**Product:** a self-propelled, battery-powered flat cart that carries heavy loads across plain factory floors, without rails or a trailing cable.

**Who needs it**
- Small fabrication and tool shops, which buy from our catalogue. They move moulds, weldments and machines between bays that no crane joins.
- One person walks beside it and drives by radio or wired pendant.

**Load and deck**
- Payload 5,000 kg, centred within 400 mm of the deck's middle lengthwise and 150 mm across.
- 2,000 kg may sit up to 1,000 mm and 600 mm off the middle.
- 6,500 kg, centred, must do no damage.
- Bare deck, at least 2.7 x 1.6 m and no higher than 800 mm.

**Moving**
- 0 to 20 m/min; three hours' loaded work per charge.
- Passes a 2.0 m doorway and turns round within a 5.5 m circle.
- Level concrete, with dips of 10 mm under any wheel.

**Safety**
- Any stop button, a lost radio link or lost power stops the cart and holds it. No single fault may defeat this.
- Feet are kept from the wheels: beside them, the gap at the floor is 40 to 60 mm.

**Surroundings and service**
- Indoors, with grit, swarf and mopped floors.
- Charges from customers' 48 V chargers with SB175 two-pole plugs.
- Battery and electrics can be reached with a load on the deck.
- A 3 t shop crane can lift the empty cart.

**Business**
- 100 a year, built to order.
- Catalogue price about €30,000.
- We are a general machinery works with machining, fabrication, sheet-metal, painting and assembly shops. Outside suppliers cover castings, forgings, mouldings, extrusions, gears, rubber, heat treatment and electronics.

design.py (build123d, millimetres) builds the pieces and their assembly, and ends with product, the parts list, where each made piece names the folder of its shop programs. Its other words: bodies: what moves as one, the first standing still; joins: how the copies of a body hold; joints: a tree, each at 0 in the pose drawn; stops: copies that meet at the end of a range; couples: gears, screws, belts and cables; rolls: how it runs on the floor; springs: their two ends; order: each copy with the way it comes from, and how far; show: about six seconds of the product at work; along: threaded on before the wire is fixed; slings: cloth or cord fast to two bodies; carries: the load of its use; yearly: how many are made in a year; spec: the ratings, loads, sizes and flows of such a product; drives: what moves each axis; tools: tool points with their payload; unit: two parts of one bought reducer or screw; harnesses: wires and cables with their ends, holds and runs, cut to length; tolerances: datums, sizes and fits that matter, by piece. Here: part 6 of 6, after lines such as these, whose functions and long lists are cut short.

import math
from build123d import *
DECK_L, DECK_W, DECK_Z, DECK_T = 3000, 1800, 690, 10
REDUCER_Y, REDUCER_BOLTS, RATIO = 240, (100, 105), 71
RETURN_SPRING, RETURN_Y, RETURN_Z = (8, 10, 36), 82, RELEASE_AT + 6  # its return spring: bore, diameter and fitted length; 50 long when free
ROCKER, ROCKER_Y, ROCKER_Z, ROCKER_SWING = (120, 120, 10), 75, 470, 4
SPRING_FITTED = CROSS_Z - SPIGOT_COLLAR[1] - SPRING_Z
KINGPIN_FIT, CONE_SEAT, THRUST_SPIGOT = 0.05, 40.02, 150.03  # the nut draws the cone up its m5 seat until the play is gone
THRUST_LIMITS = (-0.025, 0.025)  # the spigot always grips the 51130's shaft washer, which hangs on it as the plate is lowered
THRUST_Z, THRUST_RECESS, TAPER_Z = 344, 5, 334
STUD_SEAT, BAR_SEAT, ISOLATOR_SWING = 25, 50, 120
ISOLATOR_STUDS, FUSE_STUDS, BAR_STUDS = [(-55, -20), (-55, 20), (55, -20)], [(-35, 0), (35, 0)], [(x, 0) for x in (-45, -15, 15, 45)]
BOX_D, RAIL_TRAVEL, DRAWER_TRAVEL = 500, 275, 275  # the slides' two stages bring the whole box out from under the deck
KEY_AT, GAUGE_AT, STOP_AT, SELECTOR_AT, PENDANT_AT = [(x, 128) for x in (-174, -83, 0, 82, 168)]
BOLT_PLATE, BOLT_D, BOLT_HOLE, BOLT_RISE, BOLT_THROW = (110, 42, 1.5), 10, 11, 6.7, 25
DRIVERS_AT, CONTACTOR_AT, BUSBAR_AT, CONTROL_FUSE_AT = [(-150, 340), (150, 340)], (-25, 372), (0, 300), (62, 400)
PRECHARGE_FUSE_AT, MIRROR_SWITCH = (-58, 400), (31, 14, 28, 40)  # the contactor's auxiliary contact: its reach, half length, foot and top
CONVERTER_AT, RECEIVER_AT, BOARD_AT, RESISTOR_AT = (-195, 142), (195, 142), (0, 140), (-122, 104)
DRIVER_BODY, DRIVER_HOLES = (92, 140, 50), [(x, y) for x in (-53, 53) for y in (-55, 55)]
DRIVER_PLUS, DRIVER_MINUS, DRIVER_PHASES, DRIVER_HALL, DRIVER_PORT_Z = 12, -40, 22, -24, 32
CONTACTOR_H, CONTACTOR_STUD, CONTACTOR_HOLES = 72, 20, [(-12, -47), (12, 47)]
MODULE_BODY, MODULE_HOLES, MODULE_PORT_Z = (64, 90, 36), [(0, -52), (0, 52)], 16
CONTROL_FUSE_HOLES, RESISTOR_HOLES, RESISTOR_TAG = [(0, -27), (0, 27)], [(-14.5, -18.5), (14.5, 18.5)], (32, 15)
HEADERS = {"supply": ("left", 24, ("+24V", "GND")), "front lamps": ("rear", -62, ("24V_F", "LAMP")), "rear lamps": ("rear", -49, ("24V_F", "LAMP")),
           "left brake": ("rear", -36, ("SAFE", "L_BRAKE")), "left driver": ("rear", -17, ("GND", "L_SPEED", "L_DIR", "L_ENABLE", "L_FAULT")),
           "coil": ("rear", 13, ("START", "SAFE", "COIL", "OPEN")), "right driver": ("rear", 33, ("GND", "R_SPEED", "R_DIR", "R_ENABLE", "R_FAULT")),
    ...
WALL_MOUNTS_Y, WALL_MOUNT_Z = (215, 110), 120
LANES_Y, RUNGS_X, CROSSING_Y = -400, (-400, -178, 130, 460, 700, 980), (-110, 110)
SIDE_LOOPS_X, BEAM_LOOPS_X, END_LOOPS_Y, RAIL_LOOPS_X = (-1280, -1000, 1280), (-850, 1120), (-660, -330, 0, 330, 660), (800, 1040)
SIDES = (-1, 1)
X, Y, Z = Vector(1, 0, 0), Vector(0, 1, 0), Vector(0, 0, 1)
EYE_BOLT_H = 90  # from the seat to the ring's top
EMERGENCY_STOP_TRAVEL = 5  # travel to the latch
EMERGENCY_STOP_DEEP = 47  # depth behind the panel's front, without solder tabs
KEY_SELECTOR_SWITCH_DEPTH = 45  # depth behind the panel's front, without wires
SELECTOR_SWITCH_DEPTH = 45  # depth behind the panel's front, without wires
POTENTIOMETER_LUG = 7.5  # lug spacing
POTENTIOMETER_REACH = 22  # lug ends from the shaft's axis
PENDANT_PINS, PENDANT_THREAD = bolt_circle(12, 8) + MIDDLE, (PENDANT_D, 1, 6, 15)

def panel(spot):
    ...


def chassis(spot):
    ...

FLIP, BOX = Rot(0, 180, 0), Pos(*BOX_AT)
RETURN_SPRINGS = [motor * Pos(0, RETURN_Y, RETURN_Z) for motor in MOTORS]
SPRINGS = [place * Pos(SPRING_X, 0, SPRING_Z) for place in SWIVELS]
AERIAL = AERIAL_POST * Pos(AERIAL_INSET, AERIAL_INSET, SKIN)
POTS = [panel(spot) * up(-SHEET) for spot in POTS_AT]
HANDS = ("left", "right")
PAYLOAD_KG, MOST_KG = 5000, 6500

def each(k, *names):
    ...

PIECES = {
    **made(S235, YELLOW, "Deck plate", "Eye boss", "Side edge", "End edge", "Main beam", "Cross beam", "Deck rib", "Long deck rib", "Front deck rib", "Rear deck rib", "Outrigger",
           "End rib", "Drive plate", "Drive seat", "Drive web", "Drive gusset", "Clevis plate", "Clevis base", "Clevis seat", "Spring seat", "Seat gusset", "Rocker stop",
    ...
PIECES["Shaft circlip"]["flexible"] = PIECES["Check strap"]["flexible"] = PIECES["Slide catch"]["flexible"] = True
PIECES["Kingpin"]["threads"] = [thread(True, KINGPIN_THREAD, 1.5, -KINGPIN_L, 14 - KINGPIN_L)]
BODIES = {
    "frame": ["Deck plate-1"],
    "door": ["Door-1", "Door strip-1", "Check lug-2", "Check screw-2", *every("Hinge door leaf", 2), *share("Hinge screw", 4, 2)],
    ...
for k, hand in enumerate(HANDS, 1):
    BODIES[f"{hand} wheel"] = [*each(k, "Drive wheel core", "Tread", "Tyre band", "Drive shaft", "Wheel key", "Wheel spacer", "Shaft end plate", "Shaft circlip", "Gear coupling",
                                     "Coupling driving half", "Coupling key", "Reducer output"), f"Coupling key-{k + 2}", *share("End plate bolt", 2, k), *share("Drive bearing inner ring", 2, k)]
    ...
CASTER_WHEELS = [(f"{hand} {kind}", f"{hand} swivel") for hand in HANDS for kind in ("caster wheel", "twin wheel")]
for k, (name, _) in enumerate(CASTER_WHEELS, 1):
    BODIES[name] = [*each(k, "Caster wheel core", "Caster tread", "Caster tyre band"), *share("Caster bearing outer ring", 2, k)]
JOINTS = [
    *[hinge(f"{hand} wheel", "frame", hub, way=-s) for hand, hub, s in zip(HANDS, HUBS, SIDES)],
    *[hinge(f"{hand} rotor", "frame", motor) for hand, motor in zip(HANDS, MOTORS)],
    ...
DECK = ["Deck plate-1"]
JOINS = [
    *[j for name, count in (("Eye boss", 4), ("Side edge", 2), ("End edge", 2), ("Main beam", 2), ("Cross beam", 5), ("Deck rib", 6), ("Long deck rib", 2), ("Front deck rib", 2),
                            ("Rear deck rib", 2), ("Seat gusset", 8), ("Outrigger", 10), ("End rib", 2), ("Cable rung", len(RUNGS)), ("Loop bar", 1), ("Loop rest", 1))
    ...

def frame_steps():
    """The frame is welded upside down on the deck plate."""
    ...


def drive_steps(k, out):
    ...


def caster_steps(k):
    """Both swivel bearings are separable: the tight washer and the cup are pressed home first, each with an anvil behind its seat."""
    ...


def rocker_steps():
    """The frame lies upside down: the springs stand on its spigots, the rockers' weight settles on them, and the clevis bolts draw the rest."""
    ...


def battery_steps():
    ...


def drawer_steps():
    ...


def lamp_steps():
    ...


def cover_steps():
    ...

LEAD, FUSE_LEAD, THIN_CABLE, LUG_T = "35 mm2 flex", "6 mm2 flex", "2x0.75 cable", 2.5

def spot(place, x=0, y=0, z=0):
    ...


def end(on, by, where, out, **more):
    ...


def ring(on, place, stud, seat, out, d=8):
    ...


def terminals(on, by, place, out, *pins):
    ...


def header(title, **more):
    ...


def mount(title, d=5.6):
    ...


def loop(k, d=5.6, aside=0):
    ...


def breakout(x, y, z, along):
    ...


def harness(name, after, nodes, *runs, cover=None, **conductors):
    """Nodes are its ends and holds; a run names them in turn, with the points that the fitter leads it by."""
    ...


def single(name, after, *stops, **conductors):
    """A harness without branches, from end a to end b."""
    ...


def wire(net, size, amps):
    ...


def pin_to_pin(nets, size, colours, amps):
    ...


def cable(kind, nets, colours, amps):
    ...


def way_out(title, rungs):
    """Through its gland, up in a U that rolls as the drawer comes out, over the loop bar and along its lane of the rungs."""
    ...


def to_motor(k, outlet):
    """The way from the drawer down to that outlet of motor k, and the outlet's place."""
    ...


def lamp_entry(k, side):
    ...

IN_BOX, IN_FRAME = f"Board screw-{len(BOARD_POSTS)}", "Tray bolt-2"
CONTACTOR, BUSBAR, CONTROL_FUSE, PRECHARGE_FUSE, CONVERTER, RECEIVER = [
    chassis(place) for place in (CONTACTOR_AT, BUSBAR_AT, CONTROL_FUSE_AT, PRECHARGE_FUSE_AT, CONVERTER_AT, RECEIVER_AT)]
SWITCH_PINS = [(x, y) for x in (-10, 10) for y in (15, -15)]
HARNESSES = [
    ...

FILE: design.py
    single("Control fuse lead", IN_BOX, ring("Contactor-1", CONTACTOR, (0, CONTACTOR_STUD), CONTACTOR_H + LUG_T, X),
           end("Control fuse-1", "ferrule", spot(CONTROL_FUSE, 0, 14, 24), Z), wires=wire("+48V", f"{FUSE_LEAD} red", 3), cover="sleeve"),
    single("Precharge fuse lead", IN_BOX, ring("Motor driver-1", chassis(DRIVERS_AT[0]), (0, DRIVER_PLUS), DRIVER_BODY[2] + LUG_T, Y, 6),
           end("Precharge fuse-1", "ferrule", spot(PRECHARGE_FUSE, 0, 14, 24), Z), wires=wire("DRIVE", f"{FUSE_LEAD} red", 1), cover="sleeve"),
    harness("Key circuit", IN_BOX, {"fuse": end("Control fuse-1", "ferrule", spot(CONTROL_FUSE, 0, -14, 24), Z), "bar": ring("Minus busbar-2", BUSBAR, BAR_STUDS[1], BAR_SEAT, -Y),
                                    "fork": breakout(-70, 262, WALL_MOUNT_Z, -X), "rear": mount("rear wall"), "front": mount("front wall"),
                                    "key": terminals("Key switch contacts-1", "ferrule", panel(KEY_AT), Y, *[(x, y, -KEY_SELECTOR_SWITCH_DEPTH) for x, y in SWITCH_PINS]),
                                    **{tag: end("Precharge resistor-1", "solder", spot(chassis(RESISTOR_AT), s * RESISTOR_TAG[0], 0, RESISTOR_TAG[1]), Z) for tag, s in zip(("in", "out"), SIDES)},
                                    "bus": end("Precharge fuse-1", "ferrule", spot(PRECHARGE_FUSE, 0, -14, 24), Z),
                                    "gauge": end("Battery gauge-1", "spade 4.8", spot(panel(GAUGE_AT), z=-38), Y, row=Z, pitch=14),
                                    "converter": end("Converter-1", "ferrule", spot(CONVERTER, 10, 30, MODULE_BODY[2]), Z, row=X, pitch=8)},
            ["fuse", spot(BOX, 50, 320, 125), "fork", "rear", "front", "key"], ["bar", "fork"], ["front", "gauge"], ["front", "converter"],
            ["front", "in"], ["front", "out"], ["fork", spot(BOX, -50, 340, 135), "bus"], cover="ties",
            wires=[["CONTROL", "fuse.1", "key.1", "1 mm2 red", 3], ["KEYED", "key.2", "converter.1", "1 mm2 orange", 3], ["B-", "bar.1", "converter.2", "1 mm2 black", 3],
                   ["KEYED", "key.2", "gauge.1", "0.75 mm2 orange", 0.1], ["B-", "bar.1", "gauge.2", "0.75 mm2 black", 0.1], ["CONTROL", "fuse.1", "key.3", "0.75 mm2 red", 1],
                   ["PRECHARGE", "key.4", "in.1", "0.75 mm2 brown", 1], ["DRIVE_F", "out.1", "bus.1", "0.75 mm2 violet", 1]]),
    single("Board supply", IN_BOX, header("supply"), end("Converter-1", "ferrule", spot(CONVERTER, MODULE_BODY[0] / 2, 0, MODULE_PORT_Z), X, row=-Y, pitch=8),
           wires=pin_to_pin(HEADERS["supply"][2], 1, "red blue", 3.5)),
    single("Coil leads", IN_BOX, header("coil"), spot(BOX, 83, 285, 35), mount("coil"),
           terminals("Contactor-1", "spade 4.8", CONTACTOR, X, (MIRROR_SWITCH[0], -7, 34), (21, -7, 18), (21, 7, 18), (MIRROR_SWITCH[0], 7, 34)),
           wires=pin_to_pin(HEADERS["coil"][2], 0.75, "white yellow violet grey", 0.4), cover="twisted"),

    *[single(f"{title.capitalize()} leads", IN_BOX, header(title),
             end("Radio receiver-1", f"pluggable 3.81 {len(HEADERS[title][2])}", spot(RECEIVER, -MODULE_BODY[0] / 2, y, MODULE_PORT_Z), -X, row=Y),
             wires=pin_to_pin(HEADERS[title][2], 0.5, colours, 0.1))
      for title, y, colours in (("radio", -6, "red blue white brown green grey pink yellow orange"), ("radio stop", 28, "orange orange violet violet"))],
    single("Aerial lead", IN_FRAME, end("Radio receiver-1", "SMA", spot(RECEIVER, 0, 30, MODULE_BODY[2]), Z, fitted_in_place=True), mount("back right"), mount("back left"),
           spot(BOX, -170, 420, 150), *way_out("aerial", 0), *[loop(k, aside=6) for k in (4, 2, 1, 6, 7, 8, 9, 10)],
           spot(AERIAL, 70, 30, -70), end("Aerial-1", "lead", spot(AERIAL, z=-10), -Z),
           cables=[{"kind": "coax", "d": 5.4, "from": "a", "to": "b"}]),
    single("Stop circuit", IN_BOX, header("stop"), terminals("Emergency stop contacts-1", "ferrule", panel(STOP_AT), Y, *[(x, y, -EMERGENCY_STOP_DEEP) for x in (-5, 5) for y in (-14, 14)]),
           wires=pin_to_pin(HEADERS["stop"][2], 0.75, "orange orange violet violet", 0.05)),
    single("Selector leads", IN_BOX, header("selector"), terminals("Selector contacts-1", "ferrule", panel(SELECTOR_AT), Y, *[(x, y, -SELECTOR_SWITCH_DEPTH) for x, y in SWITCH_PINS]),
           wires=pin_to_pin(HEADERS["selector"][2], 0.5, "red white red yellow", 0.05)),
    single("Pendant leads", IN_BOX, header("pendant"), terminals("Pendant socket-1", "solder", panel(PENDANT_AT), Y, *[(x, y, -16) for x, y in PENDANT_PINS]),
           wires=pin_to_pin(HEADERS["pendant"][2], 0.5, "red white brown green grey pink orange violet blue", 0.05), cover="spiral"),
    harness("Speed leads", IN_BOX, {"board": header("speeds"), "fork": breakout(150, 45, 40, X), **{
        key: end(f"Potentiometer-{k + 1}", "solder", spot(POTS[k], 0, 1 - POTENTIOMETER_REACH, -3.8), Y, row=X, pitch=POTENTIOMETER_LUG) for k, key in enumerate(("travel", "turn"))}},
            ["board", "fork", "travel"], ["fork", "turn"],
            wires=[[net, f"board.{pin}", f"{key}.{lug}", f"0.25 mm2 {colour}", 0.01] for wiper, key in enumerate(("travel", "turn"), 2)
                   for net, pin, lug, colour in (("GND", 4, 1, "blue"), (key.upper(), wiper, 2, "white"), ("+5V", 1, 3, "red"))]),
]
for k, (hand, s) in enumerate(zip(HANDS, SIDES)):
    driver, motor, place, side = f"Motor driver-{k + 1}", f"Motor housing-{k + 1}", chassis(DRIVERS_AT[k]), hand[0].upper()
    phases, sensors = [spot(place, u, DRIVER_BODY[1] / 2, DRIVER_PORT_Z) for u in (DRIVER_PHASES, DRIVER_HALL)]
    (power_way, power_at), (hall_way, hall_at), (brake_way, brake_at) = [to_motor(k, outlet) for outlet in ("motor", "Hall", "brake")]
    HARNESSES += [
        single(f"{hand.title()} driver plus", IN_BOX, ring("Contactor-1", CONTACTOR, (0, -CONTACTOR_STUD), CONTACTOR_H + k * LUG_T, s * X),
               ring(driver, place, (0, DRIVER_PLUS), DRIVER_BODY[2], -s * X, 6), wires=wire("DRIVE", f"{LEAD} red", 35)),
        single(f"{hand.title()} driver minus", IN_BOX, ring("Minus busbar-2", BUSBAR, BAR_STUDS[-k], BAR_SEAT, s * X),
               ring(driver, place, (0, DRIVER_MINUS), DRIVER_BODY[2], -s * X, 6), wires=wire("B-", f"{LEAD} black", 35)),
        single(f"{hand.title()} driver commands", IN_BOX, header(f"{hand} driver"), end(driver, "JST XH 5", spot(place, -s * 20, -DRIVER_BODY[1] / 2, DRIVER_PORT_Z), -Y, row=X),
               wires=pin_to_pin(HEADERS[f"{hand} driver"][2], 0.25, "blue white brown green grey", 0.01), cover="braid"),
        single(f"{hand.title()} motor", IN_FRAME, end(driver, "ferrule", phases, Y, row=X, pitch=10), *power_way, end(motor, "lead", power_at, Z),
               cables=cable("3x10 cable", [f"{side}_{phase}" for phase in "UVW"], "brown black grey", 35)),
        single(f"{hand.title()} Hall sensors", IN_FRAME, end(driver, "pluggable 3.81 5", sensors, Y, row=X, fitted_in_place=True), *hall_way, end(motor, "M12 5", hall_at, Z),
               cables=cable("5x0.25 screened cable", [f"{side}_HALL_{core}" for core in ("5V", "A", "0V", "B", "C")], "brown white blue black grey", 0.05)),
        single(f"{hand.title()} brake", IN_FRAME, header(f"{hand} brake", fitted_in_place=True), mount(f"{hand} brake"), *[mount("right side")] * k, *brake_way,
               end(motor, "lead", brake_at, Z), cables=cable(THIN_CABLE, HEADERS[f"{hand} brake"][2], "brown blue", 1.1))]
for k, (title, beside_driver, ties, far_lamp, s) in enumerate((("front lamps", mount("left side"), (4, 2, 1), 4, 1), ("rear lamps", spot(BOX, -208, 285, 45), (5, 3), 3, -1))):
    HARNESSES += [
        single(title.capitalize(), IN_FRAME, header(title, fitted_in_place=True), mount(title), beside_driver, *way_out(title, k * len(RUNGS_X)),
               *map(loop, ties), lamp_entry(k + 1, s), cables=cable(THIN_CABLE, HEADERS[title][2], "brown blue", 0.25)),
        single(f"{title.capitalize()} link", "Strap screw-1", lamp_entry(k + 1, -s), *[loop(6 + k * len(END_LOOPS_Y) + n) for n in range(len(END_LOOPS_Y))], lamp_entry(far_lamp, s),
               cables=cable(THIN_CABLE, HEADERS[title][2], "brown blue", 0.13))]

product = {
    "name": "Five-tonne trackless battery transfer cart",
    "yearly": 100,
    "pieces": PIECES,
    "bodies": BODIES,
    "joins": JOINS,
    "joints": JOINTS,
    "stops": [*[{"joint": f"{hand} rocker", "at": 0, "between": each(k, "Rocker beam", "Rocker stop")} for k, hand in enumerate(HANDS, 1)],
              *[{"joint": f"{hand} rocker", "at": ROCKER_SWING, "between": [f"Rocker heel-{k}", "Clevis base-1"]} for k, hand in enumerate(HANDS, 1)],
              {"joint": "door", "at": 0, "between": ["Door-1", "Long rail-1"]},
              *[{"joint": "drawer rails", "at": end, "between": ["Middle slide-1", "Outer slide-1"]} for end in (0, RAIL_TRAVEL)],
              *[{"joint": "drawer", "at": end, "between": [piece, "Middle slide-1"]} for end, piece in ((0, "Inner slide-1"), (DRAWER_TRAVEL, "Slide catch-1"))],
              *[{"joint": "drawer bolt", "at": end, "between": ["Drawer bolt-1", "Bolt plate-1"]} for end in (0, BOLT_THROW)]],
    "springs": [*[{"copy": f"Rocker spring-{k}", "from": [f"{hand} rocker", list(spot(place))], "to": ["frame", list(spot(place, z=SPRING_FITTED))]}
                  for k, (hand, place) in enumerate(zip(HANDS, SPRINGS), 1)],
                *[{"copy": f"Brake lever spring-{k}", "from": [f"{hand} brake release", list(spot(place))], "to": ["frame", list(spot(place, z=RETURN_SPRING[2]))]}
                  for k, (hand, place) in enumerate(zip(HANDS, RETURN_SPRINGS), 1)]],
    "slings": [["Check strap-1", "frame", "door"]],
    "couples": [{"follows": f"{hand} rotor", "drive": f"{hand} wheel", "ratio": RATIO, "between": each(k, "Reducer input", "Reducer output"), "unit": True} for k, hand in enumerate(HANDS, 1)],
    # 9.55 N m x 71 x 0.89 at 21 rpm, which is 20 m/min; the drivers give twice the current for starting
    "drives": [{"joint": f"{hand} wheel", "by": each(k, "Motor stator", "Motor rotor"), "rated": 600, "peak": 1200, "speed": 127, "brake": True} for k, hand in enumerate(HANDS, 1)],
    "rolls": {"along": [-1, 0, 0], "wheels": [*[[f"{hand} wheel", f"Tread-{k}"] for k, hand in enumerate(HANDS, 1)],
                                              *[[name, f"Caster tread-{k}"] for k, (name, _) in enumerate(CASTER_WHEELS, 1)]]},
    "tools": [{"on": "Deck plate-1", "at": [0, 0, DECK_Z], "payload_kg": PAYLOAD_KG}],
    "carries": [{"on": DECK, "newtons": round(MOST_KG * 9.81)}],
    "tolerances": {"Caster plate": {"features": [{"at": [THRUST_SPIGOT / 2, 0, THRUST_RECESS / 2], "size": list(THRUST_LIMITS)}]}},
    "harnesses": HARNESSES,
    "order": [*frame_steps(), *lamp_steps(), *drive_steps(1, -Y), *drive_steps(2, Y), *caster_steps(1), *caster_steps(2), *rocker_steps(), *drawer_steps(), *battery_steps(), *cover_steps()],
    "show": [{"light": True, "move": {"key": -90}, "seconds": 0.4},
             {"move": {"roll": 700, "travel speed knob": 240}, "seconds": 2.2},
             {"move": {"roll": 480, "left swivel": 180, "right swivel": -180}, "seconds": 0.9},
             {"move": {"roll": 100, "travel speed knob": 0}, "seconds": 1.3},
             {"move": {"stop button": EMERGENCY_STOP_TRAVEL, "door lock": 90, "drawer bolt": BOLT_THROW}, "seconds": 0.4},
             {"move": {"door": 100, "drawer rails": RAIL_TRAVEL, "drawer": DRAWER_TRAVEL}, "seconds": 1}],
    "spec": {"size": [DECK_L, DECK_W, DECK_Z + EYE_BOLT_H], "volts": 48, "watts": 3000, "run_hours": 3,
             "grams": 2100000},
}
